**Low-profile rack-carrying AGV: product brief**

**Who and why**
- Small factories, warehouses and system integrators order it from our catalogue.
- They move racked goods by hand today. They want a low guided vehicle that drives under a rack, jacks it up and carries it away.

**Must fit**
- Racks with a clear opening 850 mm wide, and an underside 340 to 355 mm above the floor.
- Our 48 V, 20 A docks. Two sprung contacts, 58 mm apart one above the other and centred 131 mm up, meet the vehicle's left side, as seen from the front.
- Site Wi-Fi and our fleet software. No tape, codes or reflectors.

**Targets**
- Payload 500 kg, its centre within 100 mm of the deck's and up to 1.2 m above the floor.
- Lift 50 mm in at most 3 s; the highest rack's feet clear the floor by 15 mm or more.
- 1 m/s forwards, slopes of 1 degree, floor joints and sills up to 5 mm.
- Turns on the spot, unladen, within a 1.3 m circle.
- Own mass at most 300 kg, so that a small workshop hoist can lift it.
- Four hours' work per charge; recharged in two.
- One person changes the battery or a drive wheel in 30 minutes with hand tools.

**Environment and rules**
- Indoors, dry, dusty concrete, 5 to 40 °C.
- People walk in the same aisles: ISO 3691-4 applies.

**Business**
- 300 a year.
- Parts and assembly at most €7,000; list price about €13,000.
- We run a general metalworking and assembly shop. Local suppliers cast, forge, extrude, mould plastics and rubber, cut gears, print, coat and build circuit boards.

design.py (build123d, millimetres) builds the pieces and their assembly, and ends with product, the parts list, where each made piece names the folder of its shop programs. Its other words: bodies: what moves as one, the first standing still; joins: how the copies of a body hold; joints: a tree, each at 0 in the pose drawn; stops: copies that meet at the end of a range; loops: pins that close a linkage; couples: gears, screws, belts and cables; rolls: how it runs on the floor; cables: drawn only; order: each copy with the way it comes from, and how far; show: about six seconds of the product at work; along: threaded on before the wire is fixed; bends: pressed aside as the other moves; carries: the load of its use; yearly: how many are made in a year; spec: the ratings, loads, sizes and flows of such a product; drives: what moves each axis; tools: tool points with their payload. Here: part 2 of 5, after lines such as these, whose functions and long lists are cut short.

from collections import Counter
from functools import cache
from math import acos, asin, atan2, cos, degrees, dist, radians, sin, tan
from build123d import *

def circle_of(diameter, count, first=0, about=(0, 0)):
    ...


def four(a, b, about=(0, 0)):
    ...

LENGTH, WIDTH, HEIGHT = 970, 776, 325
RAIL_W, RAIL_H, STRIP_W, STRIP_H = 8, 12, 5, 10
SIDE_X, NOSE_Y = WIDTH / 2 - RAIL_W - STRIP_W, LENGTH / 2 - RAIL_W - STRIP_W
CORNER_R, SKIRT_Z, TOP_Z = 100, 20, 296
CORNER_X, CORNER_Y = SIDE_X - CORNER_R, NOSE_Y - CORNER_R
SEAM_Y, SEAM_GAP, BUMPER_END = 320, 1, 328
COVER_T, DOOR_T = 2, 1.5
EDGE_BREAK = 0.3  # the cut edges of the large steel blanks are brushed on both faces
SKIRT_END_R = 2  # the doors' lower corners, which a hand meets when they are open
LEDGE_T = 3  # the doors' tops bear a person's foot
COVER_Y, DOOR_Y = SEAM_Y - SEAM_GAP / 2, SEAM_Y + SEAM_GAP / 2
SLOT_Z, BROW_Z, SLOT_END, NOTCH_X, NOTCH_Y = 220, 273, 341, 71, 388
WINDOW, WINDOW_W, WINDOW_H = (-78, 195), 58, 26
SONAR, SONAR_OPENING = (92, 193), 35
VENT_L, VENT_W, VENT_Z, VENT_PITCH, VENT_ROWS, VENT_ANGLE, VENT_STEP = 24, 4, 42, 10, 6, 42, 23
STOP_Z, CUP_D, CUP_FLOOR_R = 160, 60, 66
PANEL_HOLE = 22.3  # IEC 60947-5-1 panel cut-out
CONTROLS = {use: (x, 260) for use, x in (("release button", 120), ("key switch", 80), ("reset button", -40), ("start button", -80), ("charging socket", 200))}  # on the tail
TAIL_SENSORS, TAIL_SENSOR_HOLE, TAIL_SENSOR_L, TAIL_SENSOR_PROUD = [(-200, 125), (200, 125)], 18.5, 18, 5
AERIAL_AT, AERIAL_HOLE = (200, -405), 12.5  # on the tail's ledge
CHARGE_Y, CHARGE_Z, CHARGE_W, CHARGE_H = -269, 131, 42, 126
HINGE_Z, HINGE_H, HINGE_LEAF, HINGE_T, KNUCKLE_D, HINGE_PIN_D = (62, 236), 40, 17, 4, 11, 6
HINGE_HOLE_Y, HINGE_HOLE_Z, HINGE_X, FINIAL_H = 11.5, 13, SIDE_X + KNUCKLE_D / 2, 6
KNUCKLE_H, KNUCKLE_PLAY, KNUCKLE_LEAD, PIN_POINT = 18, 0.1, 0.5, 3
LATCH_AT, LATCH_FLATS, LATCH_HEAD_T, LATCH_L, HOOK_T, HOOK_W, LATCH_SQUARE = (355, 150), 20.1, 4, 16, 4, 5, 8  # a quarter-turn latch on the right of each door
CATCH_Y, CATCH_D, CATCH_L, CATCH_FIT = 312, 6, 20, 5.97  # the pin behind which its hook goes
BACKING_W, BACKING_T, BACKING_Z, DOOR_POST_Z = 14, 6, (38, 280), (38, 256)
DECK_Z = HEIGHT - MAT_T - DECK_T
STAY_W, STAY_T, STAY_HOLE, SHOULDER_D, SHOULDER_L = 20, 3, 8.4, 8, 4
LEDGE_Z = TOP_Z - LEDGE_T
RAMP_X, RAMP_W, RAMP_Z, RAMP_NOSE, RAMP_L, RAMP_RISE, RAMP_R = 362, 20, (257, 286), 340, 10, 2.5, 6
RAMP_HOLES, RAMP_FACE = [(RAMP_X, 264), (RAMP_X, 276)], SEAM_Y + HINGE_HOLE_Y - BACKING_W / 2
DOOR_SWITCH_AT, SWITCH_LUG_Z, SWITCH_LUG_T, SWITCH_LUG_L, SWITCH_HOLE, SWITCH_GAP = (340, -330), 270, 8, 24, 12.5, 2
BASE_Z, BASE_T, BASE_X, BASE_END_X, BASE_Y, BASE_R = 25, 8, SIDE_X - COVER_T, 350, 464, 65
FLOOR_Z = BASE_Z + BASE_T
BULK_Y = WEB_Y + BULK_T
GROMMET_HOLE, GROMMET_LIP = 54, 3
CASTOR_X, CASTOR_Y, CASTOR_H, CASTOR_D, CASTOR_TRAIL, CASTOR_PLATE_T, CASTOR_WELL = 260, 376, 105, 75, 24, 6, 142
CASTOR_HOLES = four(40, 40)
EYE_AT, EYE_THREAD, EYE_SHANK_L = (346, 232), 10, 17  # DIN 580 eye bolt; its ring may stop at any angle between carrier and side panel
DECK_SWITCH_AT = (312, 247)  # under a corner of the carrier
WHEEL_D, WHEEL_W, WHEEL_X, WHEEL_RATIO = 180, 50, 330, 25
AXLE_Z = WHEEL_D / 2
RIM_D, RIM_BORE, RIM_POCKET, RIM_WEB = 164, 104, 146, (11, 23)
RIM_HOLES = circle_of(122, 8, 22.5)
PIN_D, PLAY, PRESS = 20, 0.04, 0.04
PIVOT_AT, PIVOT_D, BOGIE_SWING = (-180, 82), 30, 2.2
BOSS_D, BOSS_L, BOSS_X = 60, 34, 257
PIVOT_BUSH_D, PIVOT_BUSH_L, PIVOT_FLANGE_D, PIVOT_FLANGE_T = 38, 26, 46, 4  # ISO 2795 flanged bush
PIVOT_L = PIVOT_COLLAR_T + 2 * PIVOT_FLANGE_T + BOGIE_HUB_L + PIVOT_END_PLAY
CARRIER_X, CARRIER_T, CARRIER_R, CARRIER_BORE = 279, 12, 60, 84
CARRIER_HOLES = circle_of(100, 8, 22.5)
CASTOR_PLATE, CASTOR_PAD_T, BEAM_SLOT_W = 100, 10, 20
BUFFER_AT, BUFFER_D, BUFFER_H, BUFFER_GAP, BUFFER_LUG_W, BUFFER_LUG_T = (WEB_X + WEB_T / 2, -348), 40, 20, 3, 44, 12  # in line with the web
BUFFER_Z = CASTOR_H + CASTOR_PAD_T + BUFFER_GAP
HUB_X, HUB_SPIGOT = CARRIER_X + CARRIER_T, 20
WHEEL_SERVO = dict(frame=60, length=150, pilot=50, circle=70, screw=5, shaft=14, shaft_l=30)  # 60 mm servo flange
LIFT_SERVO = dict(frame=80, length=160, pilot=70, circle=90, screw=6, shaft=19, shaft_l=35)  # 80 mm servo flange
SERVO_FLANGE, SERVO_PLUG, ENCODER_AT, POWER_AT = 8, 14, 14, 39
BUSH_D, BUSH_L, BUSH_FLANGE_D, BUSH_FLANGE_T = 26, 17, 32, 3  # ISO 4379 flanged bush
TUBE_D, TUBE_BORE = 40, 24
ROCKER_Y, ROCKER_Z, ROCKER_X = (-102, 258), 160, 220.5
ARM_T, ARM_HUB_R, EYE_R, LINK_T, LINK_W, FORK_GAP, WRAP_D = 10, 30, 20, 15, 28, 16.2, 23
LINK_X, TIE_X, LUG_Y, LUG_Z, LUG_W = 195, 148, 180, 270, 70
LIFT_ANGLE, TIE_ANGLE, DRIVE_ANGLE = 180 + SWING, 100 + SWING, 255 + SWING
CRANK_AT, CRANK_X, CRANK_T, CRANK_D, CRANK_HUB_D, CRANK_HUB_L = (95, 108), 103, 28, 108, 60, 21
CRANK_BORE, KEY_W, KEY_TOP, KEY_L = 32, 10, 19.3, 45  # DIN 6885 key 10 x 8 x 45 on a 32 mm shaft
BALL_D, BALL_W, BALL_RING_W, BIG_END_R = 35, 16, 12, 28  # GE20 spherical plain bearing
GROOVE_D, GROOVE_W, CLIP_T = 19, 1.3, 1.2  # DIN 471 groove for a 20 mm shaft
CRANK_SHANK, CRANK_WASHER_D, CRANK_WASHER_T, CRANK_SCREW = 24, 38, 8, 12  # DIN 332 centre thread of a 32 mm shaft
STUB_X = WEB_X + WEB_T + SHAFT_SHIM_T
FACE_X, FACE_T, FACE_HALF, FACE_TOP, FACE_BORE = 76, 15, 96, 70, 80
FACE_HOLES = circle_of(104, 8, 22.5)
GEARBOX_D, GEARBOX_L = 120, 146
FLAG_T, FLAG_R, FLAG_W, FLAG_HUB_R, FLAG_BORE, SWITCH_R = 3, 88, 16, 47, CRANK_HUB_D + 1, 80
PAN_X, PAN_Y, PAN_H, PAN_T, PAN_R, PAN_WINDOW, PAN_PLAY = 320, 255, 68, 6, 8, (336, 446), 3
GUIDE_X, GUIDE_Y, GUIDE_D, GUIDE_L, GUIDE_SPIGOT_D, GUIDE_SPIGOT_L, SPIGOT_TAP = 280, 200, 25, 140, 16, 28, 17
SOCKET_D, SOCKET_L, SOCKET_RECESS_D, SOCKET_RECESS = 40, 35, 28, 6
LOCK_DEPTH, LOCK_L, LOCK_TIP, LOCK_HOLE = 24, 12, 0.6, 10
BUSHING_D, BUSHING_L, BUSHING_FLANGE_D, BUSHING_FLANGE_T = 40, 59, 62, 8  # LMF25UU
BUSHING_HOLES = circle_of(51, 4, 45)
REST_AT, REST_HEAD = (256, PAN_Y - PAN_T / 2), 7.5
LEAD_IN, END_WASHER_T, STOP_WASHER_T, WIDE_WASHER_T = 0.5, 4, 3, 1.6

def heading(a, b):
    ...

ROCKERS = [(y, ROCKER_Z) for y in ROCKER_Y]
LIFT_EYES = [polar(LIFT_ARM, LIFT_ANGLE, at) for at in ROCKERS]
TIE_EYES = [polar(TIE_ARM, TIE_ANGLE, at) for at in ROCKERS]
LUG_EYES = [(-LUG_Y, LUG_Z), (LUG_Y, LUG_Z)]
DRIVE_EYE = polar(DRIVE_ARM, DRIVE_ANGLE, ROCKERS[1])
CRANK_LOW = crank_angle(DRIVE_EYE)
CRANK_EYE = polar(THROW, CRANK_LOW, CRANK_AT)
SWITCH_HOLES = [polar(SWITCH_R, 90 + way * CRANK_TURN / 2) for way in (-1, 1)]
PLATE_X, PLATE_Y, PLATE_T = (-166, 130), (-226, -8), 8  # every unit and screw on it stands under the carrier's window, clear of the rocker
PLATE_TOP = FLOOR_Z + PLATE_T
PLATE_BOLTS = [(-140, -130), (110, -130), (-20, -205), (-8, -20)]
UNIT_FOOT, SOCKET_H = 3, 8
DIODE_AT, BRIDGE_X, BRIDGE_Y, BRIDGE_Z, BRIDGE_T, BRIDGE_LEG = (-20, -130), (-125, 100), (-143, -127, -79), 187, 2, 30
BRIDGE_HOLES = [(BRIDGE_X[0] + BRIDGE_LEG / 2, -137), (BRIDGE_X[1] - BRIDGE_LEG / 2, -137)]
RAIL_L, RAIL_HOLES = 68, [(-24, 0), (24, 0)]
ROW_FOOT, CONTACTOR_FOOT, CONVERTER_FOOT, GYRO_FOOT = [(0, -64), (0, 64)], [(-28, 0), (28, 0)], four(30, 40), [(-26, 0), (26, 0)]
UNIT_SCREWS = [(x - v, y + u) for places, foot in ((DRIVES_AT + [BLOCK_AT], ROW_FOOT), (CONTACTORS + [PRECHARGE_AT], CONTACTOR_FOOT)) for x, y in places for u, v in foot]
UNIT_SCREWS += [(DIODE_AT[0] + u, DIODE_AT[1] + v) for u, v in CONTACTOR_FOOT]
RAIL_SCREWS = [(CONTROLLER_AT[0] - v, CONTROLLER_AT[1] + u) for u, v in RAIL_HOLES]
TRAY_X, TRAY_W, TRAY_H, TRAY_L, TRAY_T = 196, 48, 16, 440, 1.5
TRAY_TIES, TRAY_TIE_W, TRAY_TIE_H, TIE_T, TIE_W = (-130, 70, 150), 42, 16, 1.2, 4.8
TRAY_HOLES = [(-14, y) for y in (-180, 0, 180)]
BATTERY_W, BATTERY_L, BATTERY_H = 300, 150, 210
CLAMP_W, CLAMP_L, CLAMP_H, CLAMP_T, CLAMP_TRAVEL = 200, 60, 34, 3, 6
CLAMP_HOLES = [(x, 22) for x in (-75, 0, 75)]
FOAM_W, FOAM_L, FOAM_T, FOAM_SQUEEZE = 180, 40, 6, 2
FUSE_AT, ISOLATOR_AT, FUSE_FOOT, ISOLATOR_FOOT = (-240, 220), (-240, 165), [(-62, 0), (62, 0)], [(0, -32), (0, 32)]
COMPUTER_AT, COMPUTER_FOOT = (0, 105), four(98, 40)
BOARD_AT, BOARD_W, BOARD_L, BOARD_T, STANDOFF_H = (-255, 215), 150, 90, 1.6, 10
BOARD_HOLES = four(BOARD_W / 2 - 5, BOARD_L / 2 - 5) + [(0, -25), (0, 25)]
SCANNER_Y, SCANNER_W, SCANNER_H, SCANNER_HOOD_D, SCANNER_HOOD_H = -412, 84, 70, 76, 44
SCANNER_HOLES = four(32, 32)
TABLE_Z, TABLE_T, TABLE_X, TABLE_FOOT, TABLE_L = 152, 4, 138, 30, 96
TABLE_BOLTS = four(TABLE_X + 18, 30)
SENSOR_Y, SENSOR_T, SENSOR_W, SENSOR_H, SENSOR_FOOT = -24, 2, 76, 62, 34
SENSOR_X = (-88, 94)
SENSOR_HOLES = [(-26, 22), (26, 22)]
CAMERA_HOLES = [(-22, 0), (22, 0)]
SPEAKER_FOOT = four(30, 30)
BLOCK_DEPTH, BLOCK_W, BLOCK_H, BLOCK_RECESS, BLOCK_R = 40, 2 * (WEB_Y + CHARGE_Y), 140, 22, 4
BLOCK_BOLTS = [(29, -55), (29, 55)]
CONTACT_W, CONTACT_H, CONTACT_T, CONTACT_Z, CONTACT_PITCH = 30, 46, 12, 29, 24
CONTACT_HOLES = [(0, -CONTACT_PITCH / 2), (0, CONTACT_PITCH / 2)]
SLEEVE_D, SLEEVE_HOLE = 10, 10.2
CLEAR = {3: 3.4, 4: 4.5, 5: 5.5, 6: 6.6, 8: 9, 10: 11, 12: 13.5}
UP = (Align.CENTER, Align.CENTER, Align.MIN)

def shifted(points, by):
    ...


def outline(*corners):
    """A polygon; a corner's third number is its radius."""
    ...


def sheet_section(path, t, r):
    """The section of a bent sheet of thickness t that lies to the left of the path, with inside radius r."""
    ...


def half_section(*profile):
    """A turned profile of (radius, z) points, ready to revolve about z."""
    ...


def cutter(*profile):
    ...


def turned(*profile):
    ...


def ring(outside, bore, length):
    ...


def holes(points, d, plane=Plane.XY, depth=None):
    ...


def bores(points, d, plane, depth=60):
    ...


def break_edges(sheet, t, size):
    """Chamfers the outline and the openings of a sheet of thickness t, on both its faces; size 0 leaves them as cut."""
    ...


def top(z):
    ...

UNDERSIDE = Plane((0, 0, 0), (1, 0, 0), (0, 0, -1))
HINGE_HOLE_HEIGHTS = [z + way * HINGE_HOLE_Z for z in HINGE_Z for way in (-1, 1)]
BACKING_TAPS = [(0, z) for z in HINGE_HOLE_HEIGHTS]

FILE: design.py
def make_door_ramp():
    """Lifts the shutting door's free edge, stops it where its latch catches, and holds the door switch"""
    low, step = RAMP_Z
    side = outline((-BULK_Y, low), (-BULK_Y, LEDGE_Z), (RAMP_L - RAMP_NOSE, LEDGE_Z), (-RAMP_NOSE, LEDGE_Z - RAMP_RISE), (-RAMP_NOSE, step), (-RAMP_FACE, step, RAMP_R), (-RAMP_FACE, low))
    with BuildPart() as p:
        extrude(Plane.YZ.offset(RAMP_X) * side, RAMP_W / 2, both=True)
        with Locations((RAMP_X - RAMP_W / 2, -RAMP_NOSE, SWITCH_LUG_Z)):
            Box(SWITCH_LUG_L, RAMP_NOSE - BULK_Y, SWITCH_LUG_T, align=(Align.MAX, Align.MIN, Align.MIN))
        holes(RAMP_HOLES, CLEAR[4], Plane.XZ.offset(RAMP_FACE), RAMP_FACE - BULK_Y)
        holes([DOOR_SWITCH_AT], SWITCH_HOLE, top(SWITCH_LUG_Z + SWITCH_LUG_T), SWITCH_LUG_T)
    return p.part


def make_mirrored_ramp():
    """The tail's"""
    ramp = mirror(make_door_ramp(), Plane.YZ)
    with BuildPart() as p:
        add(ramp)
    return p.part


def round_the_nose(out, end):
    """The path round a door, out beyond its outer face, between its two ends."""
    return [(-SIDE_X - out, -end), (-SIDE_X - out, -NOSE_Y - out), (SIDE_X + out, -NOSE_Y - out), (SIDE_X + out, -end)]


def corner_plane(way, angle, r, z):
    """The plane that touches a corner's radius r, angle away from straight ahead; way is the side."""
    out = Vector(way * sin(radians(angle)), -cos(radians(angle)), 0)
    return Plane(Vector(way * CORNER_X, -CORNER_Y, z) + out * r, Vector(0, 0, 1).cross(out), out)


def door_section(z):
    return top(z) * sheet_section(round_the_nose(0, DOOR_Y), DOOR_T, CORNER_R - DOOR_T)


def vent():
    """A slot in a rolled corner, cut square to the sheet."""
    with BuildPart() as p:
        for r in (CORNER_R - 5, CORNER_R + 1):
            with BuildSketch(top(r - CORNER_R)):
                SlotCenterToCenter((VENT_L - VENT_W) * r / CORNER_R, VENT_W)
        loft(ruled=True)
    return p.part


def skirt(top_z, hinged):
    """The wall of a door with its vents, the stop button's opening, and the holes for hinges and latch; hinged is the side of its hinges."""
    slot = vent()
    with BuildPart() as p:
        extrude(door_section(SKIRT_Z), top_z - SKIRT_Z)
        fillet(p.edges().group_by(Axis.Y)[-1].group_by(Axis.Z)[0], SKIRT_END_R)
        with Locations(*[corner_plane(way, VENT_ANGLE + k * VENT_STEP, CORNER_R, VENT_Z) for way in (-1, 1) for k in (-1, 0, 1)]):
            with Locations(*[(0, k * VENT_PITCH) for k in range(VENT_ROWS)]):
                add(slot, mode=Mode.SUBTRACT)
        for r in (CORNER_R - 10, CORNER_R + 2):  # cut square to the sheet
            with BuildSketch(corner_plane(1, VENT_ANGLE, r, STOP_Z)):
                Ellipse(CUP_D / 2, r * tan(asin(CUP_D / 2 / CORNER_R)), rotation=90)
        loft(ruled=True, mode=Mode.SUBTRACT)
        holes([(-SEAM_Y - HINGE_HOLE_Y, z) for z in HINGE_HOLE_HEIGHTS], CLEAR[4], Plane.YZ.offset(hinged * SIDE_X), 10)
        with BuildSketch(Plane.YZ.offset(-hinged * SIDE_X)):  # the latch's flats keep it from turning
            with Locations((-LATCH_AT[0], LATCH_AT[1])):
                Circle(PANEL_HOLE / 2)
                Rectangle(LATCH_FLATS, PANEL_HOLE, mode=Mode.INTERSECT)
        extrude(amount=2 * DOOR_T, both=True, mode=Mode.SUBTRACT)
        holes([LEAD_AT], LEAD_HOLE, Plane.YZ.offset(SIDE_X), 10)  # the bumper's lead
    return p.part


LEAD_AT, LEAD_HOLE = (-345, SKIRT_Z + RAIL_H / 2), 6


def make_front_skirt(edge=EDGE_BREAK):
    wall = skirt(BROW_Z, -1)
    with BuildPart() as p:
        add(wall)
        with Locations((0, -SLOT_END, SLOT_Z)):
            Box(WIDTH, LENGTH, BROW_Z - SLOT_Z, align=(Align.CENTER, Align.MAX, Align.MIN), mode=Mode.SUBTRACT)
        with BuildSketch(Plane.XZ.offset(NOSE_Y)):
            with Locations(WINDOW):
                RectangleRounded(WINDOW_W, WINDOW_H, 1.5)
            with Locations(SONAR):
                Circle(SONAR_OPENING / 2)
        extrude(amount=-DOOR_T, mode=Mode.SUBTRACT)
        break_edges(p, DOOR_T, edge)
    return p.part


def make_brow(edge=EDGE_BREAK):
    with BuildPart() as p:
        extrude(door_section(BROW_Z), TOP_Z - BROW_Z)
        break_edges(p, DOOR_T, edge)
    return p.part


def make_rear_skirt(edge=EDGE_BREAK):
    wall = skirt(TOP_Z, 1)
    with BuildPart() as p:
        add(wall)
        holes(CONTROLS.values(), PANEL_HOLE, Plane.XZ)
        holes(TAIL_SENSORS, TAIL_SENSOR_HOLE, Plane.XZ)
        break_edges(p, DOOR_T, edge)
    return p.part


WELD_GAP = 0.2
INNER_X, INNER_Y, INNER_R = (size - DOOR_T - WELD_GAP for size in (SIDE_X, NOSE_Y, CORNER_R))
WALL_FROM, WALL_TO = (NOTCH_X, -NOTCH_Y), (INNER_X, -SLOT_END)
WALL_BEHIND = DOOR_T + 0.1


def make_door_top(edge=EDGE_BREAK):
    with BuildPart() as p:
        extrude(outline((-INNER_X, -DOOR_Y), (-INNER_X, -INNER_Y, INNER_R), (INNER_X, -INNER_Y, INNER_R), (INNER_X, -DOOR_Y)), LEDGE_T)
        break_edges(p, LEDGE_T, edge)
    return p.part


def make_tail_top(edge=EDGE_BREAK):
    ledge = make_door_top(edge=0)
    with BuildPart() as p:
        add(ledge)
        holes([AERIAL_AT], AERIAL_HOLE)
        break_edges(p, LEDGE_T, edge)
    return p.part


def make_slot_floor(edge=EDGE_BREAK):
    with BuildPart() as p:
        extrude(outline((NOTCH_X, WALL_BEHIND - NOTCH_Y), (NOTCH_X, -INNER_Y), (INNER_X, -INNER_Y, INNER_R), (INNER_X, WALL_BEHIND - SLOT_END)), DOOR_T)
        break_edges(p, DOOR_T, edge)
    return p.part


def make_slot_roof(edge=EDGE_BREAK):
    half = [(INNER_X, -INNER_Y, INNER_R), (INNER_X, WALL_BEHIND - SLOT_END, 0), (NOTCH_X, WALL_BEHIND - NOTCH_Y, 0)]
    with BuildPart() as p:
        extrude(outline(*half, *[(-x, y, r) for x, y, r in half[::-1]]), DOOR_T)
        break_edges(p, DOOR_T, edge)
    return p.part


def make_slot_wall():
    with BuildPart() as p:
        Box(dist(WALL_FROM, WALL_TO), BROW_Z - SLOT_Z, DOOR_T, align=(Align.MIN, Align.CENTER, Align.MAX))
    return p.part


CUP_SADDLE_R = CORNER_R - DOOR_T - WELD_GAP


def make_cup_ring():
    with BuildPart() as p:
        with BuildSketch():
            Circle(CUP_D / 2 + DOOR_T)
            Circle(CUP_D / 2, mode=Mode.SUBTRACT)
        extrude(amount=CORNER_R - CUP_FLOOR_R)
        with Locations((0, 0, -CUP_FLOOR_R)):
            Cylinder(CUP_SADDLE_R, 2 * CUP_D, rotation=(90, 0, 0), mode=Mode.INTERSECT)
    return p.part


def make_cup_floor():
    return ring(CUP_D + 2 * DOOR_T, PANEL_HOLE, DOOR_T)


def make_hinge_backing():
    with BuildPart() as p:
        with BuildSketch():
            with Locations((0, sum(BACKING_Z) / 2)):
                RectangleRounded(BACKING_W, BACKING_Z[1] - BACKING_Z[0], 2)
        extrude(amount=BACKING_T)
        holes(BACKING_TAPS, 4)
    return p.part


def make_bumper_rail():
    with BuildPart() as p:
        extrude(top(SKIRT_Z) * sheet_section(round_the_nose(RAIL_W, BUMPER_END), RAIL_W, CORNER_R), RAIL_H)
        holes([LEAD_AT], LEAD_HOLE, Plane.YZ.offset(SIDE_X), 2 * RAIL_W)
    return p.part


# ---------------------------------------------------------------- brackets and electrical pieces
def make_electrical_plate():
    with BuildPart() as p:
        with BuildSketch():
            with Locations((sum(PLATE_X) / 2, sum(PLATE_Y) / 2)):
                RectangleRounded(PLATE_X[1] - PLATE_X[0], PLATE_Y[1] - PLATE_Y[0], 5)
        extrude(amount=PLATE_T)
        holes(PLATE_BOLTS, CLEAR[5])
        holes(UNIT_SCREWS + RAIL_SCREWS + BRIDGE_HOLES, 4)
    return p.part


def make_cable_tray():
    x = TRAY_W / 2
    with BuildPart() as p:
        extrude(Plane.XZ * sheet_section([(-x, TRAY_H), (-x, 0), (x, 0), (x, TRAY_H)], TRAY_T, TRAY_T), TRAY_L / 2, both=True)
        holes(TRAY_HOLES, CLEAR[5])
    return p.part


def make_battery_clamp():
    with BuildPart() as p:
        extrude(Plane.YZ * sheet_section([(0, CLAMP_H), (0, 0), (CLAMP_L, 0)], CLAMP_T, CLAMP_T), CLAMP_W / 2, both=True)
        with BuildSketch(Plane.XZ):
            with Locations(*CLAMP_HOLES):
                SlotCenterToCenter(CLAMP_TRAVEL, CLEAR[5], rotation=90)
        extrude(amount=-CLAMP_T, mode=Mode.SUBTRACT)
    return p.part


def make_cable_bridge():
    """Carries the harness over the front rocker's tube."""
    (left, right), (toe, wall, far) = BRIDGE_X, BRIDGE_Y
    section = sheet_section([(toe, PLATE_TOP), (wall + BRIDGE_T, PLATE_TOP), (wall + BRIDGE_T, BRIDGE_Z - BRIDGE_T), (far, BRIDGE_Z - BRIDGE_T)], BRIDGE_T, BRIDGE_T)
    with BuildPart() as p:
        extrude(Plane.YZ.offset(left) * section, right - left, dir=(1, 0, 0))
        with BuildSketch(Plane.XZ.offset(-toe)):
            with Locations(((left + right) / 2, PLATE_TOP)):
                RectangleRounded(right - left - 2 * BRIDGE_LEG, 2 * (ROCKER_Z - TUBE_D / 2 - PLATE_TOP), 10)
        extrude(amount=toe - far, mode=Mode.SUBTRACT)
        holes(BRIDGE_HOLES, CLEAR[4], top(PLATE_TOP + BRIDGE_T), BRIDGE_T)
    return p.part


TABLE_TAPS = [at for x in SENSOR_X for at in shifted(SENSOR_HOLES, (x, SENSOR_Y))]


def make_scanner_table():
    half = [(TABLE_X, TABLE_Z), (TABLE_X, FLOOR_Z + TABLE_T), (TABLE_X + TABLE_FOOT, FLOOR_Z + TABLE_T)]
    with BuildPart() as p:
        extrude(Plane.XZ * sheet_section(half[::-1] + [(-x, z) for x, z in half], TABLE_T, TABLE_T), TABLE_L / 2, both=True)
        holes(TABLE_BOLTS + SCANNER_HOLES, CLEAR[5])
        holes(TABLE_TAPS, 4)
    return p.part


def sensor_bracket(openings):
    with BuildPart() as p:
        extrude(Plane.YZ * sheet_section([(0, SENSOR_H), (0, 0), (SENSOR_FOOT, 0)], SENSOR_T, SENSOR_T), SENSOR_W / 2, both=True)
        holes(SENSOR_HOLES, CLEAR[4])
        for points, d in openings:
            holes(points, d, Plane.XZ)
    return p.part


def make_camera_bracket():
    at = (WINDOW[0] - SENSOR_X[0], WINDOW[1] - TABLE_Z)
    return sensor_bracket([(shifted(CAMERA_HOLES, at), CLEAR[4]), ([at], 14)])


def make_sonar_bracket():
    return sensor_bracket([([(SONAR[0] - SENSOR_X[1], SONAR[1] - TABLE_Z)], 18.5)])


BLOCK_HOLES = [at for way in (-1, 1) for at in shifted(CONTACT_HOLES, (0, way * CONTACT_Z))]


def make_charging_block():
    with BuildPart() as p:
        Box(BLOCK_W, BLOCK_H, BLOCK_DEPTH, align=(Align.CENTER, Align.CENTER, Align.MAX))
        with BuildSketch():
            RectangleRounded(CHARGE_W + 2, CHARGE_H + 2, BLOCK_R + 1.5)
        extrude(amount=-BLOCK_RECESS, mode=Mode.SUBTRACT)
        holes(BLOCK_HOLES, SLEEVE_HOLE)
        holes([(z, -depth) for depth, z in BLOCK_BOLTS], CLEAR[5], Plane.YZ)
    return p.part


def make_charging_contact():
    with BuildPart() as p:
        Box(CONTACT_W, CONTACT_H, CONTACT_T, align=UP)
        holes(CONTACT_HOLES, 6)
    return p.part


def make_io_board():
    with BuildPart() as p:
        with BuildSketch():
            Rectangle(BOARD_W, BOARD_L)
        extrude(amount=BOARD_T)
        holes(BOARD_HOLES, 3.2)
    return p.part


# ---------------------------------------------------------------- bought: fasteners, bushes and bearings
HEX_KEY = {3: 2.5, 4: 3, 5: 4, 6: 5, 8: 6, 10: 8}


def screw(d, length, head, key, key_depth):
    tip, crown = min(0.12 * d, 0.6), max(corner[1] for corner in head)
    with BuildPart() as p:
        revolve(half_section((0, -length), (d / 2 - tip, -length), (d / 2, tip - length), *head, (0, crown)), Axis.Z)
        with BuildSketch(top(crown)):
            RegularPolygon(key / 2, 6, major_radius=False)
        extrude(amount=-key_depth, mode=Mode.SUBTRACT)
    return p.part


def cap_screw(d, length):
    r = {3: 5.5, 4: 7, 5: 8.5, 6: 10, 8: 13, 10: 16}[d] / 2
    return screw(d, length, [(d / 2, 0), (r, 0), (r, 0.9 * d), (0.9 * r, d)], HEX_KEY[d], 0.55 * d)


def button_screw(d, length):
    r, h = {4: 7.6, 5: 9.5, 6: 10.5, 8: 14}[d] / 2, 0.55 * d
    return screw(d, length, [(d / 2, 0), (r, 0), (r, 0.15 * h), (0.9 * r, 0.45 * h), (0.7 * r, 0.8 * h), (0.45 * r, h)], 0.6 * d, 0.7 * h)


def sunk_screw(d, length):
    return screw(d, length, [(d / 2, -0.62 * d), (1.12 * d, 0)], 0.62 * d, 0.4 * d)


def make_lock_screw():
    return screw(8, LOCK_L, [(4, 0)], 4, 4.7)


def make_stay_screw():
    r, end = SHOULDER_D / 2, -SHOULDER_L - 9
    with BuildPart() as p:
        revolve(half_section((0, end), (2.4, end), (3, end + 0.6), (3, -SHOULDER_L), (r, -SHOULDER_L), (r, 0), (6.5, 0), (6.5, 3.1, 1.5), (0, 3.1)), Axis.Z)
        with Locations((0, 0, 3.1)):
            Box(13, 1.6, 3.2, mode=Mode.SUBTRACT)
    return p.part


def nut(d, flats, height):
    with BuildPart() as p:
        with BuildSketch():
            RegularPolygon(flats / 2, 6, major_radius=False)
            Circle(d / 2, mode=Mode.SUBTRACT)
        extrude(amount=height)
    return p.part


def make_rest_screw():
    with BuildPart() as p:
        with BuildSketch():
            RegularPolygon(9, 6, major_radius=False)
        extrude(amount=REST_HEAD)
        revolve(half_section((0, -30), (5.4, -30), (6, -29.4), (6, 0), (0, 0)), Axis.Z)
    return p.part


def make_eye_bolt():
    r, tip = EYE_THREAD / 2, -EYE_SHANK_L
    with BuildPart() as p:
        revolve(half_section((0, tip), (r - LEAD_IN, tip), (r, tip + LEAD_IN), (r, 0), (12.5, 0), (12.5, 2.5), (7, 8), (0, 8)), Axis.Z)
        with Locations(Plane.YZ), Locations((0, 22.5)):
            Torus(17.5, 5)
    return p.part


def make_dowel():
    return turned((0, 0), (3.2, 0), (4, 0.8), (4, 15.2), (3.2, 16), (0, 16))


def make_latch_pin():
    r = CATCH_D / 2
    return turned((0, 0), (r - 0.6, 0), (r, 0.6), (r, CATCH_L - 0.6), (r - 0.6, CATCH_L), (0, CATCH_L))


def make_bogie_buffer():
    r = BUFFER_D / 2
    return turned((0, 0), (r, 0, 2), (r, BUFFER_H), (4, BUFFER_H), (4, BUFFER_H - 10), (0, BUFFER_H - 10))


def make_circlip():
    with BuildPart() as p:
        with BuildSketch():
            with Locations((0, -0.4)):
                Circle(11.9)
            with Locations((0, 11)):
                RectangleRounded(10, 5.5, 2)
            Circle(GROOVE_D / 2, mode=Mode.SUBTRACT)
            Rectangle(2, 15, align=(Align.CENTER, Align.MIN), mode=Mode.SUBTRACT)
            with Locations((-3, 11.6), (3, 11.6)):
                Circle(1, mode=Mode.SUBTRACT)
        extrude(amount=CLIP_T)
    return p.part


def flanged_bush(d, outside, length, flange_d, flange_t):
    r, bore = (outside + PRESS) / 2, d / 2
    return turned((bore, -length), (r - LEAD_IN, -length), (r, LEAD_IN - length), (r, 0), (flange_d / 2, 0), (flange_d / 2, flange_t), (bore + LEAD_IN, flange_t), (bore, flange_t - LEAD_IN))


def make_rocker_bush():
    return flanged_bush(PIN_D, BUSH_D, BUSH_L, BUSH_FLANGE_D, BUSH_FLANGE_T)


def make_pivot_bush():
    return flanged_bush(PIVOT_D, PIVOT_BUSH_D, PIVOT_BUSH_L, PIVOT_FLANGE_D, PIVOT_FLANGE_T)


def make_wrapped_bush():
    r = (WRAP_D + PRESS) / 2
    return turned((PIN_D / 2, 0), (r - 0.4, 0), (r, 0.8), (r, LINK_T - 0.8), (r - 0.4, LINK_T), (PIN_D / 2, LINK_T))


def make_bearing_ball():
    with BuildPart() as p:
        Sphere(14.5)
        Box(40, 40, BALL_W, mode=Mode.INTERSECT)
        for face in (top(BALL_W / 2), UNDERSIDE.offset(BALL_W / 2)):
            bores([(0, 0)], PIN_D, face)
    return p.part


def make_bearing_ring():
    with BuildPart() as p:
        Cylinder(BALL_D / 2, BALL_RING_W)
        chamfer(p.edges().filter_by(GeomType.CIRCLE), LEAD_IN)
        Sphere(14.53, mode=Mode.SUBTRACT)
    return p.part


def make_ball_bushing():
    r, low = (BUSHING_D - PLAY) / 2, BUSHING_FLANGE_T - BUSHING_L
    with BuildPart() as p:
        revolve(half_section((GUIDE_D / 2, low), (r - 1, low), (r, low + 1), (r, 0), (BUSHING_FLANGE_D / 2, 0), (BUSHING_FLANGE_D / 2, BUSHING_FLANGE_T),
                             (GUIDE_D / 2 + 1, BUSHING_FLANGE_T), (GUIDE_D / 2, BUSHING_FLANGE_T - 1)), Axis.Z)
        holes(BUSHING_HOLES, CLEAR[5])
    return p.part


def grommet(wall, hole=GROMMET_HOLE, flange=2):
    bore, r, rim, edge = hole / 2 - GROMMET_LIP, hole / 2, hole / 2 + flange, flange / 2
    return turned((bore, -2, 1), (rim, -2, edge), (rim, 0), (r, 0), (r, wall), (rim, wall), (rim, wall + 2, edge), (bore, wall + 2, 1))


def tie_mount(bore, standoff):
    """An adhesive base on z = 0, and the tie that it holds round a bundle along y."""
    with BuildPart() as p:
        Box(20, 20, TIE_T, align=UP)
        Box(8, 6, standoff - bore / 2, align=UP)
        with Locations(Plane.XZ), Locations((0, standoff)):
            Cylinder(bore / 2 + TIE_T, TIE_W)
        holes([(0, standoff)], bore, Plane.XZ)
    return p.part


def make_tray_tie():
    """An adhesive base on z = 0, and the tie that holds the leads down in a tray."""
    with BuildPart() as p:
        Box(20, 20, TIE_T, align=UP)
        with BuildSketch(Plane.XZ):
            with Locations((0, TRAY_TIE_H / 2)):
                RectangleRounded(TRAY_TIE_W, TRAY_TIE_H, 3)
                RectangleRounded(TRAY_TIE_W - 2 * TIE_T, TRAY_TIE_H - 2 * TIE_T, 3 - TIE_T, mode=Mode.SUBTRACT)
        extrude(amount=TIE_W / 2, both=True)
    return p.part


def make_battery_pad():
    with BuildPart() as p:
        Box(FOAM_W, FOAM_L, FOAM_T, align=UP)
    return p.part


def make_lead_bush():
    r, length = LEAD_HOLE / 2 + 0.1, DOOR_T + RAIL_W - 0.5
    return turned((1.75, -length), (r - 0.4, -length), (r, 1 - length), (r, 0), (4.5, 0), (4.5, 1.5, 0.5), (1.75, 1.5))


def make_standoff():
    with BuildPart() as p:
        with BuildSketch():
            RegularPolygon(2.75, 6, major_radius=False)
        extrude(amount=STANDOFF_H)
        Cylinder(1.5, 5, align=(Align.CENTER, Align.CENTER, Align.MAX))
        holes([(0, 0)], 3, top(STANDOFF_H), 7)
    return p.part


# ---------------------------------------------------------------- bought: motors, gearboxes and castors
def servo_case(frame, length, pilot, circle, screw, shaft, shaft_l):
    """Flange face on z = 0; winding, brake and encoder lie below it, the plugs point to +x."""
    screws = circle_of(circle, 4, 45)
    with BuildPart() as p:
        with BuildSketch():
            RectangleRounded(frame, frame, 4)
        extrude(amount=-length)
        with BuildSketch(top(-SERVO_FLANGE)):
            with Locations(*[(x + (4 if x > 0 else -4), y + (4 if y > 0 else -4)) for x, y in screws]):
                RectangleRounded(2 * screw + 10, 2 * screw + 10, screw + 1)
        extrude(amount=-length, mode=Mode.SUBTRACT)
        Cylinder((pilot - PLAY) / 2, 3, align=UP)
        holes(screws, CLEAR[screw])
        with Locations(Plane.YZ.offset(frame / 2)), Locations((0, ENCODER_AT - length), (0, POWER_AT - length)):
            Box(20, 20, 6, align=UP)
            Cylinder(7, SERVO_PLUG, align=UP)
        add(cutter(*rotor_profile(frame, length, shaft, 4, 0.05)), mode=Mode.SUBTRACT)
    return p.part

def rotor_profile(frame, length, shaft, shaft_l, gap=0):
    r, core, brake = shaft / 2 + gap, frame / 4 + gap, frame / 3 + gap
    return [(0, shaft_l), (r - LEAD_IN, shaft_l), (r, shaft_l - LEAD_IN), (r, gap - 20), (core, gap - 20), (core, 65 - length - gap), (r, 65 - length - gap),
            (r, 45 - length + gap), (brake, 45 - length + gap), (brake, 39 - length - gap), (r, 39 - length - gap), (r, 12 - length - gap), (0, 12 - length - gap)]


def servo_rotor(frame, length, shaft, shaft_l, **flange):
    with BuildPart() as p:
        revolve(half_section(*rotor_profile(frame, length, shaft, shaft_l)), Axis.Z)
        with Locations((shaft / 2, 0, shaft_l - 12)):
            Box(4, 5, 18)
    return p.part


def input_profile(shaft, shaft_l, gap=0):
    r = shaft / 2 + 7 + gap
    return [(0, 5 - gap), (r, 5 - gap), (r, 20 - gap), (r + 4, 20 - gap), (r + 4, 26 + gap), (r, 26 + gap), (r, shaft_l + 4 + gap), (6 + gap, shaft_l + 4 + gap), (6 + gap, shaft_l + 24 + gap), (0, shaft_l + 24 + gap)]


def gearbox_input(shaft, shaft_l, **flange):
    """The sun shaft with its keyed hub for the motor's shaft."""
    with BuildPart() as p:
        revolve(half_section(*input_profile(shaft, shaft_l)), Axis.Z)
        Cylinder(shaft / 2 + 0.01, shaft_l + 1, align=UP, mode=Mode.SUBTRACT)
        Box(shaft / 2 + 2.3, 5.02, shaft_l + 1, align=(Align.MIN, Align.CENTER, Align.MIN), mode=Mode.SUBTRACT)
    return p.part


def motor_seat(pilot, circle, screw, shaft, shaft_l, **case):
    """Cuts a gearbox's motor face, on z = 0, and the room for its input."""
    bores([(0, 0)], pilot, UNDERSIDE, 5)
    add(cutter(*input_profile(shaft, shaft_l, 0.05)), mode=Mode.SUBTRACT)
    holes(circle_of(circle, 4, 45), screw, depth=14)


HUB_FACE = WHEEL_X - WHEEL_W / 2 + RIM_WEB[0] - HUB_X + HUB_SPIGOT


def hub_spindle(gap=0):
    return [(30 + gap, HUB_SPIGOT + 12), (30 + gap, 44 - gap), (38 + gap, 44 - gap), (38 + gap, 54 + gap), (6.05, 54 + gap)]


def make_hub_gearbox():
    r = (CARRIER_BORE - PLAY) / 2
    with BuildPart() as p:
        revolve(half_section((0, 0), (r - 1, 0), (r, 1), (r, HUB_SPIGOT), (58, HUB_SPIGOT), (58, HUB_SPIGOT + 12), *hub_spindle(), (0, 54)), Axis.Z)
        motor_seat(**WHEEL_SERVO)
        holes(CARRIER_HOLES, 6)
    return p.part


def make_hub_output():
    r, back = (RIM_BORE - PLAY) / 2, HUB_FACE - 12
    with BuildPart() as p:
        revolve(half_section((30.05, back), (70, back), (70, HUB_FACE), (r, HUB_FACE), (r, 75), (r - 1, 76), (46, 76), (46, 81), (45, 82), (0, 82), (0, 54.05), *hub_spindle(0.05)[:0:-1]), Axis.Z)
        holes(RIM_HOLES, 6)
        holes(circle_of(50, 8), 4, top(82), 4)
    return p.part


def lift_output_profile(gap=0):
    collar, end = GEARBOX_L + CRANK_X - CRANK_HUB_L - FACE_X, GEARBOX_L + CRANK_X - FACE_X + CRANK_T - 1
    r = (CRANK_BORE - PLAY) / 2
    return [(0, 59.1 - gap), (45 + gap, 59.1 - gap), (45 + gap, 105 + gap), (25 + gap, 105 + gap), (25 + gap, GEARBOX_L - 8 + gap), (19 + gap, GEARBOX_L - 8 + gap),
            (19 + gap, collar), (r, collar), (r, end - 1), (r - 1, end), (0, end)]


def make_lift_gearbox():
    r, pilot = GEARBOX_D / 2, (FACE_BORE - PLAY) / 2
    with BuildPart() as p:
        revolve(half_section((0, 30), (r - 8, 30), (r, 38), (r, GEARBOX_L), (pilot, GEARBOX_L), (pilot, GEARBOX_L + 4), (pilot - 1, GEARBOX_L + 5), (0, GEARBOX_L + 5)), Axis.Z)
        with BuildSketch():
            RectangleRounded(LIFT_SERVO["frame"], LIFT_SERVO["frame"], 6)
        extrude(amount=30)
        motor_seat(**LIFT_SERVO)
        add(cutter(*lift_output_profile(0.05)), mode=Mode.SUBTRACT)
        holes(FACE_HOLES, 8, top(GEARBOX_L), 18)
    return p.part


def make_lift_output():
    end = lift_output_profile()[-1][1]
    with BuildPart() as p:
        revolve(half_section(*lift_output_profile()), Axis.Z)
        with Locations((0, 0, end - 1.5 - KEY_L / 2)):
            Box(KEY_TOP - 0.3, KEY_W - PLAY, KEY_L, align=(Align.MAX, Align.CENTER, Align.CENTER))
        holes([(0, 0)], CRANK_SCREW, top(end), 28)
    return p.part


def castor_race(gap=0):
    return [(0, -20 - gap), (30 + gap, -20 - gap), (30 + gap, -15 + gap), (24 + gap, -15 + gap), (24 + gap, -CASTOR_PLATE_T), (0, -CASTOR_PLATE_T)]


def make_castor_plate():
    with BuildPart() as p:
        with BuildSketch():
            RectangleRounded(CASTOR_PLATE, CASTOR_PLATE, 12)
        extrude(amount=-CASTOR_PLATE_T)
        revolve(half_section(*castor_race()), Axis.Z)
        holes(CASTOR_HOLES, CLEAR[8])
    return p.part


def make_castor_fork():
    axle = (CASTOR_TRAIL, CASTOR_D / 2 - CASTOR_H)
    with BuildPart() as p:
        revolve(half_section((0, -27), (36, -27), (38, -25), (38, -8), (0, -8)), Axis.Z)
        extrude(Plane.YZ * outline((-28, -26), (axle[0] - 8, axle[1] - 16, 10), (axle[0] + 16, axle[1] - 16, 14), (axle[0] + 12, -26)), 6, both=True)
        add(cutter(*castor_race(0.05)), mode=Mode.SUBTRACT)
        holes([axle], 15.05, Plane.YZ)
    return p.part


def make_castor_wheel():
    r = CASTOR_D / 2
    half = [(7.5, 6.05), (14, 6.05), (14, 7), (r, 7, 3), (r, 27, 3), (26, 27), (26, 24), (12, 24), (12, 27), (0, 27)]
    return turned(*half, *[(c[0], -c[1], *c[2:]) for c in half[::-1]])


# ---------------------------------------------------------------- bought: hinges, bumper, buttons and sensors
# A front door of 8.5 kg with 100 N on its free edge pulls 610 N at each hinge: 85 MPa in the leaves, 950 N in each screw.
def hinge_leaf(way, knuckles, bore):
    """The pin stands on z, the wall lies at x = -KNUCKLE_D / 2, and the leaf reaches to way * y."""
    r, c = KNUCKLE_D / 2, KNUCKLE_LEAD
    with BuildPart() as p:
        with BuildSketch(Plane.YZ.offset(-r)):
            with Locations((way * (HINGE_LEAF + r + 0.3) / 2, 0)):
                RectangleRounded(HINGE_LEAF - r - 0.3, HINGE_H, 2)
        extrude(amount=HINGE_T)
        for low, high in knuckles:
            with Locations((-r, way * (r + 3) / 2, low + c)):
                Box(HINGE_T, r + 2, high - low - 2 * c, align=(Align.MIN, Align.CENTER, Align.MIN))
            revolve(half_section((0, low), (r - c, low), (r, low + c), (r, high - c), (r - c, high), (0, high)), Axis.Z)
        holes([(0, 0)], bore)
        holes([(way * HINGE_HOLE_Y, z) for z in (-HINGE_HOLE_Z, HINGE_HOLE_Z)], CLEAR[4], Plane.YZ)
    return p.part


def make_frame_leaf():
    gap = KNUCKLE_H / 2 + KNUCKLE_PLAY
    return hinge_leaf(1, [(-HINGE_H / 2, -gap), (gap, HINGE_H / 2)], HINGE_PIN_D)


def make_door_leaf():
    return hinge_leaf(-1, [(-KNUCKLE_H / 2, KNUCKLE_H / 2)], HINGE_PIN_D + 0.05)


def make_hinge_pin():
    """Riveted in by the hinge's maker."""
    r, head = HINGE_PIN_D / 2, HINGE_PIN_D / 2 + 1
    return turned((0, -HINGE_H - PIN_POINT), (head / 2, -HINGE_H - PIN_POINT), (head, -HINGE_H), (r, -HINGE_H), (r, 0), (head, 0), (head, 1.5), (1, FINIAL_H), (0, FINIAL_H))


def latch_insert(gap=0):
    """The profile of the latch's turning insert, down to its hook."""
    return [(0, LATCH_HEAD_T + gap), (8 + gap, LATCH_HEAD_T + gap), (8 + gap, -3 - gap), (6 + gap, -3 - gap), (6 + gap, -LATCH_L - 0.1), (0, -LATCH_L - 0.1)]


def make_latch_housing():
    """The door's outer face is z = 0"""
    with BuildPart() as p:
        revolve(half_section((0, -LATCH_L), (11, -LATCH_L), (11, 0), (14, 0), (14, LATCH_HEAD_T - 2), (12, LATCH_HEAD_T), (0, LATCH_HEAD_T)), Axis.Z)
        with Locations(*[(way * (LATCH_FLATS / 2 + 0.95), 0) for way in (-1, 1)]):
            Box(2, PANEL_HOLE, LATCH_L, align=(Align.CENTER, Align.CENTER, Align.MAX), mode=Mode.SUBTRACT)
        add(cutter(*latch_insert(0.05)), mode=Mode.SUBTRACT)
    return p.part


HOOK_SEAT, LATCH_TAP = -LATCH_L - 0.1, 12
SQUARE_END = HOOK_SEAT - HOOK_T + 0.3


def make_latch_insert():
    """Slotted for a coin; its square end drives the hook"""
    with BuildPart() as p:
        revolve(half_section(*latch_insert()), Axis.Z)
        with BuildSketch(top(HOOK_SEAT)):
            Rectangle(LATCH_SQUARE, LATCH_SQUARE)
        extrude(amount=SQUARE_END - HOOK_SEAT)
        with Locations(top(LATCH_HEAD_T)):
            Box(2, 13, 6, mode=Mode.SUBTRACT)
        holes([(0, 0)], 6, UNDERSIDE.offset(-SQUARE_END), LATCH_TAP)
    return p.part


def make_latch_hook():
    """It reaches along +x and swings in behind the pin; its slanted tip draws the door in"""
    reach, r = LATCH_AT[0] - CATCH_Y, CATCH_D / 2
    inner, outer = reach + r, reach + r + HOOK_W
    hook = outline((-9, -9, 8), (reach - 16, -9, 4), (reach - 10, r, 2), (inner, r, r - 0.5), (inner, -r), (inner + 2.5, -r - 5), (outer, -r - 5), (outer, r + 7, 6), (-9, r + 7, 8))
    with BuildPart() as p:
        extrude(top(HOOK_SEAT) * hook, HOOK_T, dir=(0, 0, -1))
        with Locations(top(HOOK_SEAT)):
            Box(LATCH_SQUARE + 0.05, LATCH_SQUARE + 0.05, 3 * HOOK_T, mode=Mode.SUBTRACT)
    return p.part


def make_bumper_strip():
    with BuildPart() as p:
        extrude(top(SKIRT_Z) * sheet_section(round_the_nose(RAIL_W + STRIP_W, BUMPER_END), STRIP_W, CORNER_R + RAIL_W), STRIP_H)
    return p.part


def make_stop_button():
    apex = CORNER_R - CUP_FLOOR_R
    return turned((0, -12), (11, -12), (11, 0), (14.5, 0), (14.5, 10), (11, 12), (11, apex - 15), (20, apex - 12), (20, apex - 2, 4), (8, apex, 30), (0, apex))


STOP_PLUG = Plane((0, -18, 26), (1, 0, 0), (0, -1, 0))


def make_stop_contacts():
    with BuildPart() as p:
        Cylinder(15, 12, align=UP)
        with Locations((0, 0, 12)):
            Box(30, 36, 26, align=UP)
        sockets([(0, 0)], STOP_PLUG)
        holes([(0, 0)], 22, depth=12)
    return p.part


def make_push_button():
    return turned((0, -32), (8, -32), (8, -18), (11, -18), (11, 0), (12.5, 0), (12.5, 1), (11.5, 2), (8.5, 2), (8.5, 1.5), (0, 1.5))


def make_key_switch():
    with BuildPart() as p:
        revolve(half_section((0, -32), (8, -32), (8, -18), (11, -18), (11, 0), (12.5, 0), (12.5, 2), (10, 5), (0, 5)), Axis.Z)
        with Locations(top(5)):
            Box(2, 9, 12, mode=Mode.SUBTRACT)
    return p.part


def make_charging_socket():
    """Drawn with its flat cap on, which stays 8 inside the bumper."""
    return turned((0, -32), (8, -32), (8, -18), (11, -18), (11, 0), (14, 0), (14, 2), (13, 2), (13, 5, 2), (0, 5))


AERIAL_STUD = 14


def make_aerial():
    return turned((0, -AERIAL_STUD), (6, -AERIAL_STUD), (6, 0), (22, 0), (20, 11, 5), (0, 11))


def sockets(points, plane, d=10):
    with Locations(plane), Locations(*points):
        Cylinder(d / 2, SOCKET_H, align=UP)


SCANNER_PLUGS, SCANNER_FACE = {"field": (-25, 43), "select": (-25, 23), "data": (25, 43)}, Plane((0, SCANNER_W / 2, 0), (-1, 0, 0), (0, 1, 0))
SCANNER_LAMP = (33, -34)


def make_scanner():
    with BuildPart() as p:
        with BuildSketch():
            RectangleRounded(SCANNER_W, SCANNER_W, 8)
        extrude(amount=SCANNER_H)
        chamfer(p.edges().group_by(Axis.Z)[-1], 2)
        sockets(SCANNER_PLUGS.values(), SCANNER_FACE, 12)
        holes(SCANNER_HOLES, 5, depth=12)
    return p.part


def make_scanner_window():
    r = SCANNER_HOOD_D / 2
    return turned((0, 0), (r - 2, 0), (r, 4), (r, SCANNER_HOOD_H, 4), (0, SCANNER_HOOD_H))


def make_scanner_lamp():
    return turned((0, 0), (4.5, 0), (4.5, 4, 3), (0, 4))


CAMERA_DEPTH, CAMERA_LENS = 20, (18, -1)


def make_camera():
    with BuildPart() as p:
        with BuildSketch():
            RectangleRounded(62, 30, 4)
        extrude(amount=CAMERA_DEPTH)
        holes([(-4, -1), (-17, -2)], 9, top(CAMERA_DEPTH), 2)
        sockets([(0, 0)], UNDERSIDE)
        holes(CAMERA_HOLES, 4, depth=10)
    return p.part


def make_camera_lens():
    return turned((0, 0), (8.5, 0), (8.5, 2, 1), (0, 2))


def make_sonar():
    return turned((0, -40), (6, -40), (6, -30), (9, -30), (9, 19), (8, 20), (0, 20))


TAIL_SENSOR_SIDES = [Plane((0, 0, 6 - TAIL_SENSOR_L), (0, 1, 0), (way, 0, 0)) for way in (1, -1)]


def make_tail_sensor():
    """Its flat head lies on the tail's outer face, z = 0; a socket on each side lets two be chained"""
    with BuildPart() as p:
        revolve(half_section((0, -TAIL_SENSOR_L), (7, -TAIL_SENSOR_L), (7, -8), (9, -8), (9, 0), (12, 0), (11, TAIL_SENSOR_PROUD), (0, TAIL_SENSOR_PROUD)), Axis.Z)
        for side in TAIL_SENSOR_SIDES:
            sockets([(0, 0)], side, 6)
    return p.part


def make_proximity_switch():
    return turned((0, -48), (4, -48), (4, -40), (6, -40), (6, 0), (0, 0))


# ---------------------------------------------------------------- bought: electrical units
def unit(body, foot, screws, plugs, plane=None, fins=0):
    """A housing on a mounting foot, with keyed sockets on its top or on the plane given."""
    with BuildPart() as p:
        with BuildSketch():
            RectangleRounded(*foot, 3)
        extrude(amount=UNIT_FOOT)
        with BuildSketch():
            RectangleRounded(*body[:2], 2)
        extrude(amount=body[2])
        if fins:
            with Locations(top(body[2])), GridLocations(body[0] / (fins + 1), 0, fins, 1):
                Box(4, body[1], 10, mode=Mode.SUBTRACT)
        sockets(plugs, plane or top(body[2]))
        holes(screws, CLEAR[4], depth=UNIT_FOOT)
    return p.part


def socket_grid(uses, xs, ys):
    return dict(zip(uses, [(x, y) for x in xs for y in ys]))


DRIVE_H, BLOCK_48_H, CONTACTOR_H, PRECHARGE_H, CONTROLLER_H, FUSES_H, RELEASE_H, FUSE_H, ISOLATOR_H, GYRO_H, DIODE_H = 85, 45, 58, 50, 100, 60, 55, 30, 40, 20, 25
DRIVE_PLUGS = socket_grid(["supply", "logic in", "logic out", "bus in", "bus out", "release in", "release out", "STO", "encoder", "motor"], (-10, 10), (-45, -20, 0, 20, 45))
BLOCK_PLUGS = socket_grid(["drive 3", "drive 2", "drive 1", "converter", "release", "charge minus", "minus",
                           "switched", "to contactor", "charge plus", "precharge", "socket", "plus"], (-10, 10), range(-45, 46, 15))
CONTACTOR_PLUGS = socket_grid(["in", "out", "coil", "mirror"], (-10, 10), (10, -10))
PRECHARGE_PLUGS, DIODE_PLUGS = {"power": (-10, 0), "coil": (10, 0)}, {"anode": (-10, 0), "cathode": (10, 0)}
CONTROLLER_PLUGS = socket_grid(["STO 3", "feedback 3", "STO 2", "feedback 2", "STO 1", "scanner", "select",
                                "charge coil", "front door", "front stop", "front bumper", "charge request", "status", "encoder 2",
                                "charge mirror", "precharge", "encoder 3", "release", "release button", "reset", "rear stop",
                                "coil", "mirror", "supply", "rear door", "deck", "tail sensors", "rear bumper"], (-22.5, -7.5, 7.5, 22.5), range(-45, 46, 15))
FUSES_PLUGS = socket_grid(["computer", "board", "controller", "logic", "in"], [0], range(-30, 31, 15))
RELEASE_PLUGS = socket_grid(["out", "in", "key", "button"], [0], (-30, -10, 10, 30))
FUSE_PLUGS, ISOLATOR_PLUGS = {"in": (-40, 0), "out": (40, 0)}, {"in": (35, 0), "out": (-35, 0)}
CONVERTER_PLUGS, GYRO_PLUGS = {"in": (20, 19), "remote": (0, 19), "out": (-20, 19)}, {"data": (0, 0)}
COMPUTER_PLUGS = {"bus": (-80, -24), "camera": (-60, -24), "scanner": (-40, -24), "gyro": (0, -14), "supply": (80, -14), "aerial": (80, -34)}
BATTERY_PLUGS, BATTERY_BUS = {"plus": (-24, FUSE_AT[1] - FLOOR_Z), "minus": (-49, 157)}, {"bus": (-6, 132)}
CONVERTER_FACE = Plane.YZ.offset(65)
COMPUTER_FACE = Plane((0, 60, 0), (1, 0, 0), (0, 1, 0))
BATTERY_FACE = Plane((-BATTERY_W / 2, 0, 0), (0, -1, 0), (-1, 0, 0))


def make_servo_drive():
    return unit((34, 116, DRIVE_H), (34, 138), ROW_FOOT, DRIVE_PLUGS.values())


def make_power_block():
    return unit((42, 112, BLOCK_48_H), (42, 138), ROW_FOOT, BLOCK_PLUGS.values())


def make_contactor():
    return unit((42, 42, CONTACTOR_H), (68, 42), CONTACTOR_FOOT, CONTACTOR_PLUGS.values())


def make_precharge_relay():
    return unit((44, 24, PRECHARGE_H), (68, 24), CONTACTOR_FOOT, PRECHARGE_PLUGS.values())


def make_charge_diode():
    return unit((44, 22, DIODE_H), (68, 22), CONTACTOR_FOOT, DIODE_PLUGS.values())


def make_converter():
    return unit((130, 66, 38), (130, 92), CONVERTER_FOOT, CONVERTER_PLUGS.values(), CONVERTER_FACE, 13)


def make_gyro():
    return unit((40, 30, GYRO_H), (64, 30), GYRO_FOOT, GYRO_PLUGS.values())


def make_fuse_holder():
    return unit((110, 32, FUSE_H), (136, 32), FUSE_FOOT, FUSE_PLUGS.values())


def make_isolator():
    housing = unit((88, 50, ISOLATOR_H), (88, 76), ISOLATOR_FOOT, ISOLATOR_PLUGS.values())
    with BuildPart() as p:
        add(housing)
        with Locations(top(ISOLATOR_H)):
            Cylinder(20, 8, align=UP)
            Box(10, 40, 24, align=UP)
    return p.part


def make_computer():
    housing = unit((180, 120, 50), (210, 120), COMPUTER_FOOT, COMPUTER_PLUGS.values(), COMPUTER_FACE, 19)
    with BuildPart() as p:
        add(housing)
        with Locations(COMPUTER_FACE), Locations((55, -40)):
            Cylinder(5, 100, align=UP)  # the forward Wi-Fi aerial looks out between the scanner and the edge of its opening
    return p.part


def make_speaker():
    with BuildPart() as p:
        with BuildSketch():
            RectangleRounded(72, 72, 6)
        extrude(amount=UNIT_FOOT)
        revolve(half_section((0, 0), (33, 0), (33, 8), (20, 22), (20, 36), (0, 36)), Axis.Z)
        revolve(half_section((0, 0), (29, 0), (10, 14), (0, 14)), Axis.Z, mode=Mode.SUBTRACT)
        sockets([(0, 0)], top(36))
        holes(SPEAKER_FOOT, CLEAR[4])
    return p.part


def make_din_rail():
    half = [(17.5, 6.5), (13.5, 6.5), (13.5, 0)]  # EN 60715 top-hat rail 35 x 7.5
    with BuildPart() as p:
        extrude(Plane.YZ * sheet_section([(-y, z) for y, z in half] + half[::-1], 1, 0.8), RAIL_L / 2, both=True)
        holes(RAIL_HOLES, CLEAR[4])
    return p.part


def rail_unit(width, length, height, plugs):
    """A housing whose foot hooks round the rail's flanges."""
    half = [(15.5, 0), (15.5, 6.5), (17.5, 6.5), (17.5, 7.5)]
    with BuildPart() as p:
        with Locations((0, 0, 3)):
            Box(width, length, height - 3, align=UP)
        extrude(Plane.YZ * outline(*half, *[(-y, z) for y, z in half[::-1]]), width, both=True, mode=Mode.SUBTRACT)
        sockets(plugs, top(height))
    return p.part


def make_safety_controller():
    return rail_unit(67.5, 105, CONTROLLER_H, CONTROLLER_PLUGS.values())


def make_release_supply():
    return rail_unit(30, 80, RELEASE_H, RELEASE_PLUGS.values())


def make_fuse_block():
    return rail_unit(26, 80, FUSES_H, FUSES_PLUGS.values())


def make_battery():
    with BuildPart() as p:
        with BuildSketch():
            RectangleRounded(BATTERY_W, BATTERY_L, 6)
        extrude(amount=BATTERY_H)
        handle = sheet_section([(-55, BATTERY_H), (-55, BATTERY_H + 24), (55, BATTERY_H + 24), (55, BATTERY_H)], 8, 8)
        extrude(Plane.XZ.offset(-20) * handle, 8, both=True)
        sockets(BATTERY_PLUGS.values(), BATTERY_FACE, 16)
        sockets(BATTERY_BUS.values(), Plane.YZ.offset(BATTERY_W / 2))
    return p.part


# ---------------------------------------------------------------- where the copies stand
def facing(origin, z_dir, x_dir):
    return Location(Plane(origin, x_dir, z_dir))


def along_x(x, at=(0, 0), angle=0):
    """Local z along +x at (y, z) = at, local x turned by angle from +y toward +z."""
    return Pos(x, *at) * Location(Plane.YZ) * Rot(0, 0, angle)


def outward(i, x, at, angle=0):
    """On side i, x from the middle, with local z pointing away from it."""
    return along_x(i * x, at, angle) * (OVER if i < 0 else HOME)


def flat_plate(i, x, t, at):
    """A plate of thickness t on side i, whose inner face is x from the middle."""
    return along_x(x if i > 0 else -x - t, at)


def on(places, points, z=0, turn=Location()):
    return [place * Pos(x, y, z) * turn for place in places for x, y in points]


def both_ends(at, z=0):
    """A place of the nose, and its mirror image at the tail."""
    return [Pos(at[0], -j * at[1], z) for j in (-1, 1)]


def fork(x, at, angle):
    """The two plates of a fork; the lead-ins face the side from which the pin comes."""
    first = Location() if x < 0 else Rot(180, 0, 0)
    return [along_x(x, at, angle) * first * Pos(0, 0, z) for z in (FORK_GAP / 2, -FORK_GAP / 2 - ARM_T)]


HOME, OVER = Location(), Rot(180, 0, 0)
BOTH = [HOME, Rot(0, 0, 180)]  # right and left wheel; front and rear door
RIGHT_LEFT, ACROSS = (1, -1), Rot(0, 0, 90)
CORNERS = [(i, j) for j in (-1, 1) for i in (-1, 1)]
FLOOR, PLATE = Pos(0, 0, FLOOR_Z), Pos(0, 0, PLATE_TOP)
FRONT_WALL, REAR_WALL = facing((0, -BULK_Y, 0), (0, -1, 0), (1, 0, 0)), facing((0, BULK_Y, 0), (0, 1, 0), (-1, 0, 0))
CASTORS = [Pos(x, y, CASTOR_H) for x, y in four(CASTOR_X, CASTOR_Y)]
HUBS = [side * along_x(HUB_X - HUB_SPIGOT, (0, AXLE_Z), turn) for side, turn in zip(BOTH, (180, 0))]
RIMS = [hub * Pos(0, 0, HUB_FACE - RIM_WEB[0]) for hub in HUBS]
CAPS = [at for i in RIGHT_LEFT for at in (outward(i, BOSS_X - BOSS_L, PIVOT_AT) * OVER, outward(i, BOSS_X + PIVOT_L, PIVOT_AT))]
LAPS = [outward(i, HUB_X, PIVOT_AT) for i in RIGHT_LEFT]
GEARBOX = along_x(FACE_X - GEARBOX_L, CRANK_AT, 90)
FACE, CRANK = along_x(FACE_X, CRANK_AT), along_x(CRANK_X, CRANK_AT, CRANK_LOW)
LINKS = [along_x(i * LINK_X - LINK_T / 2, low, heading(low, high)) for low, high in zip(LIFT_EYES, LUG_EYES) for i in (-1, 1)]
TIE_LINK = along_x(TIE_X - LINK_T / 2, TIE_EYES[0])
DRIVE_LINK = along_x(TIE_X - LINK_T / 2, CRANK_EYE, heading(CRANK_EYE, DRIVE_EYE))
PIVOTS = [*((i * LINK_X, at, angle) for eyes, angle in ((LIFT_EYES, LIFT_ANGLE), (LUG_EYES, -90)) for at in eyes for i in (-1, 1)),
          *((TIE_X, at, TIE_ANGLE) for at in TIE_EYES), (TIE_X, DRIVE_EYE, DRIVE_ANGLE)]
PINS = [along_x(x, at, angle) * (HOME if x < 0 else OVER) * Pos(0, 0, FORK_GAP / 2 + ARM_T) for x, at, angle in PIVOTS]
STUBS = [outward(i, STUB_X, at) for at in ROCKERS for i in (-1, 1)]
GUIDES = [Pos(x, y, 0) for x, y in four(GUIDE_X, GUIDE_Y)]
SOCKET_Z = DECK_Z - PAN_T - SOCKET_L
HINGES = [Pos(-HINGE_X, j * SEAM_Y, z) * Rot(0, 0, 180) * (HOME if j > 0 else OVER) for j in (-1, 1) for z in HINGE_Z]
LATCHES = [facing((SIDE_X, j * LATCH_AT[0], LATCH_AT[1]), (1, 0, 0), (0, -j, 0)) for j in (-1, 1)]
BUFFERS = [Pos(i * BUFFER_AT[0], BUFFER_AT[1], BUFFER_Z) for i in RIGHT_LEFT]
DECK_SWITCH = Pos(-DECK_SWITCH_AT[0], -DECK_SWITCH_AT[1], 0)
CUPS = [door * Location(corner_plane(1, VENT_ANGLE, CUP_FLOOR_R, STOP_Z)) for door in BOTH]
PANEL = dict(zip(CONTROLS, on([BOTH[1] * Location(Plane.XZ.offset(NOSE_Y))], CONTROLS.values())))
TAIL_SEATS = on([BOTH[1] * Location(Plane.XZ.offset(NOSE_Y))], TAIL_SENSORS)
AERIAL = BOTH[1] * Pos(*AERIAL_AT, TOP_Z)
DOOR_SWITCHES = both_ends(DOOR_SWITCH_AT)
TABLE = Pos(0, SCANNER_Y, 0)
SCANNER = TABLE * Pos(0, 0, TABLE_Z)
SENSOR_WALL = Location(Plane.XZ.offset(-SCANNER_Y - SENSOR_Y))
CAMERA, SONAR_SEAT = SENSOR_WALL * Pos(*WINDOW), SENSOR_WALL * Pos(*SONAR)
CHARGER = facing((-BASE_X, CHARGE_Y, CHARGE_Z), (-1, 0, 0), (0, -1, 0))
BOARD = FRONT_WALL * Pos(*BOARD_AT, STANDOFF_H)
SWITCHES = on([FACE], SWITCH_HOLES, CRANK_X - FLAG_T - SWITCH_GAP - FACE_X)
WALL_ANGLE = heading(WALL_FROM, WALL_TO)
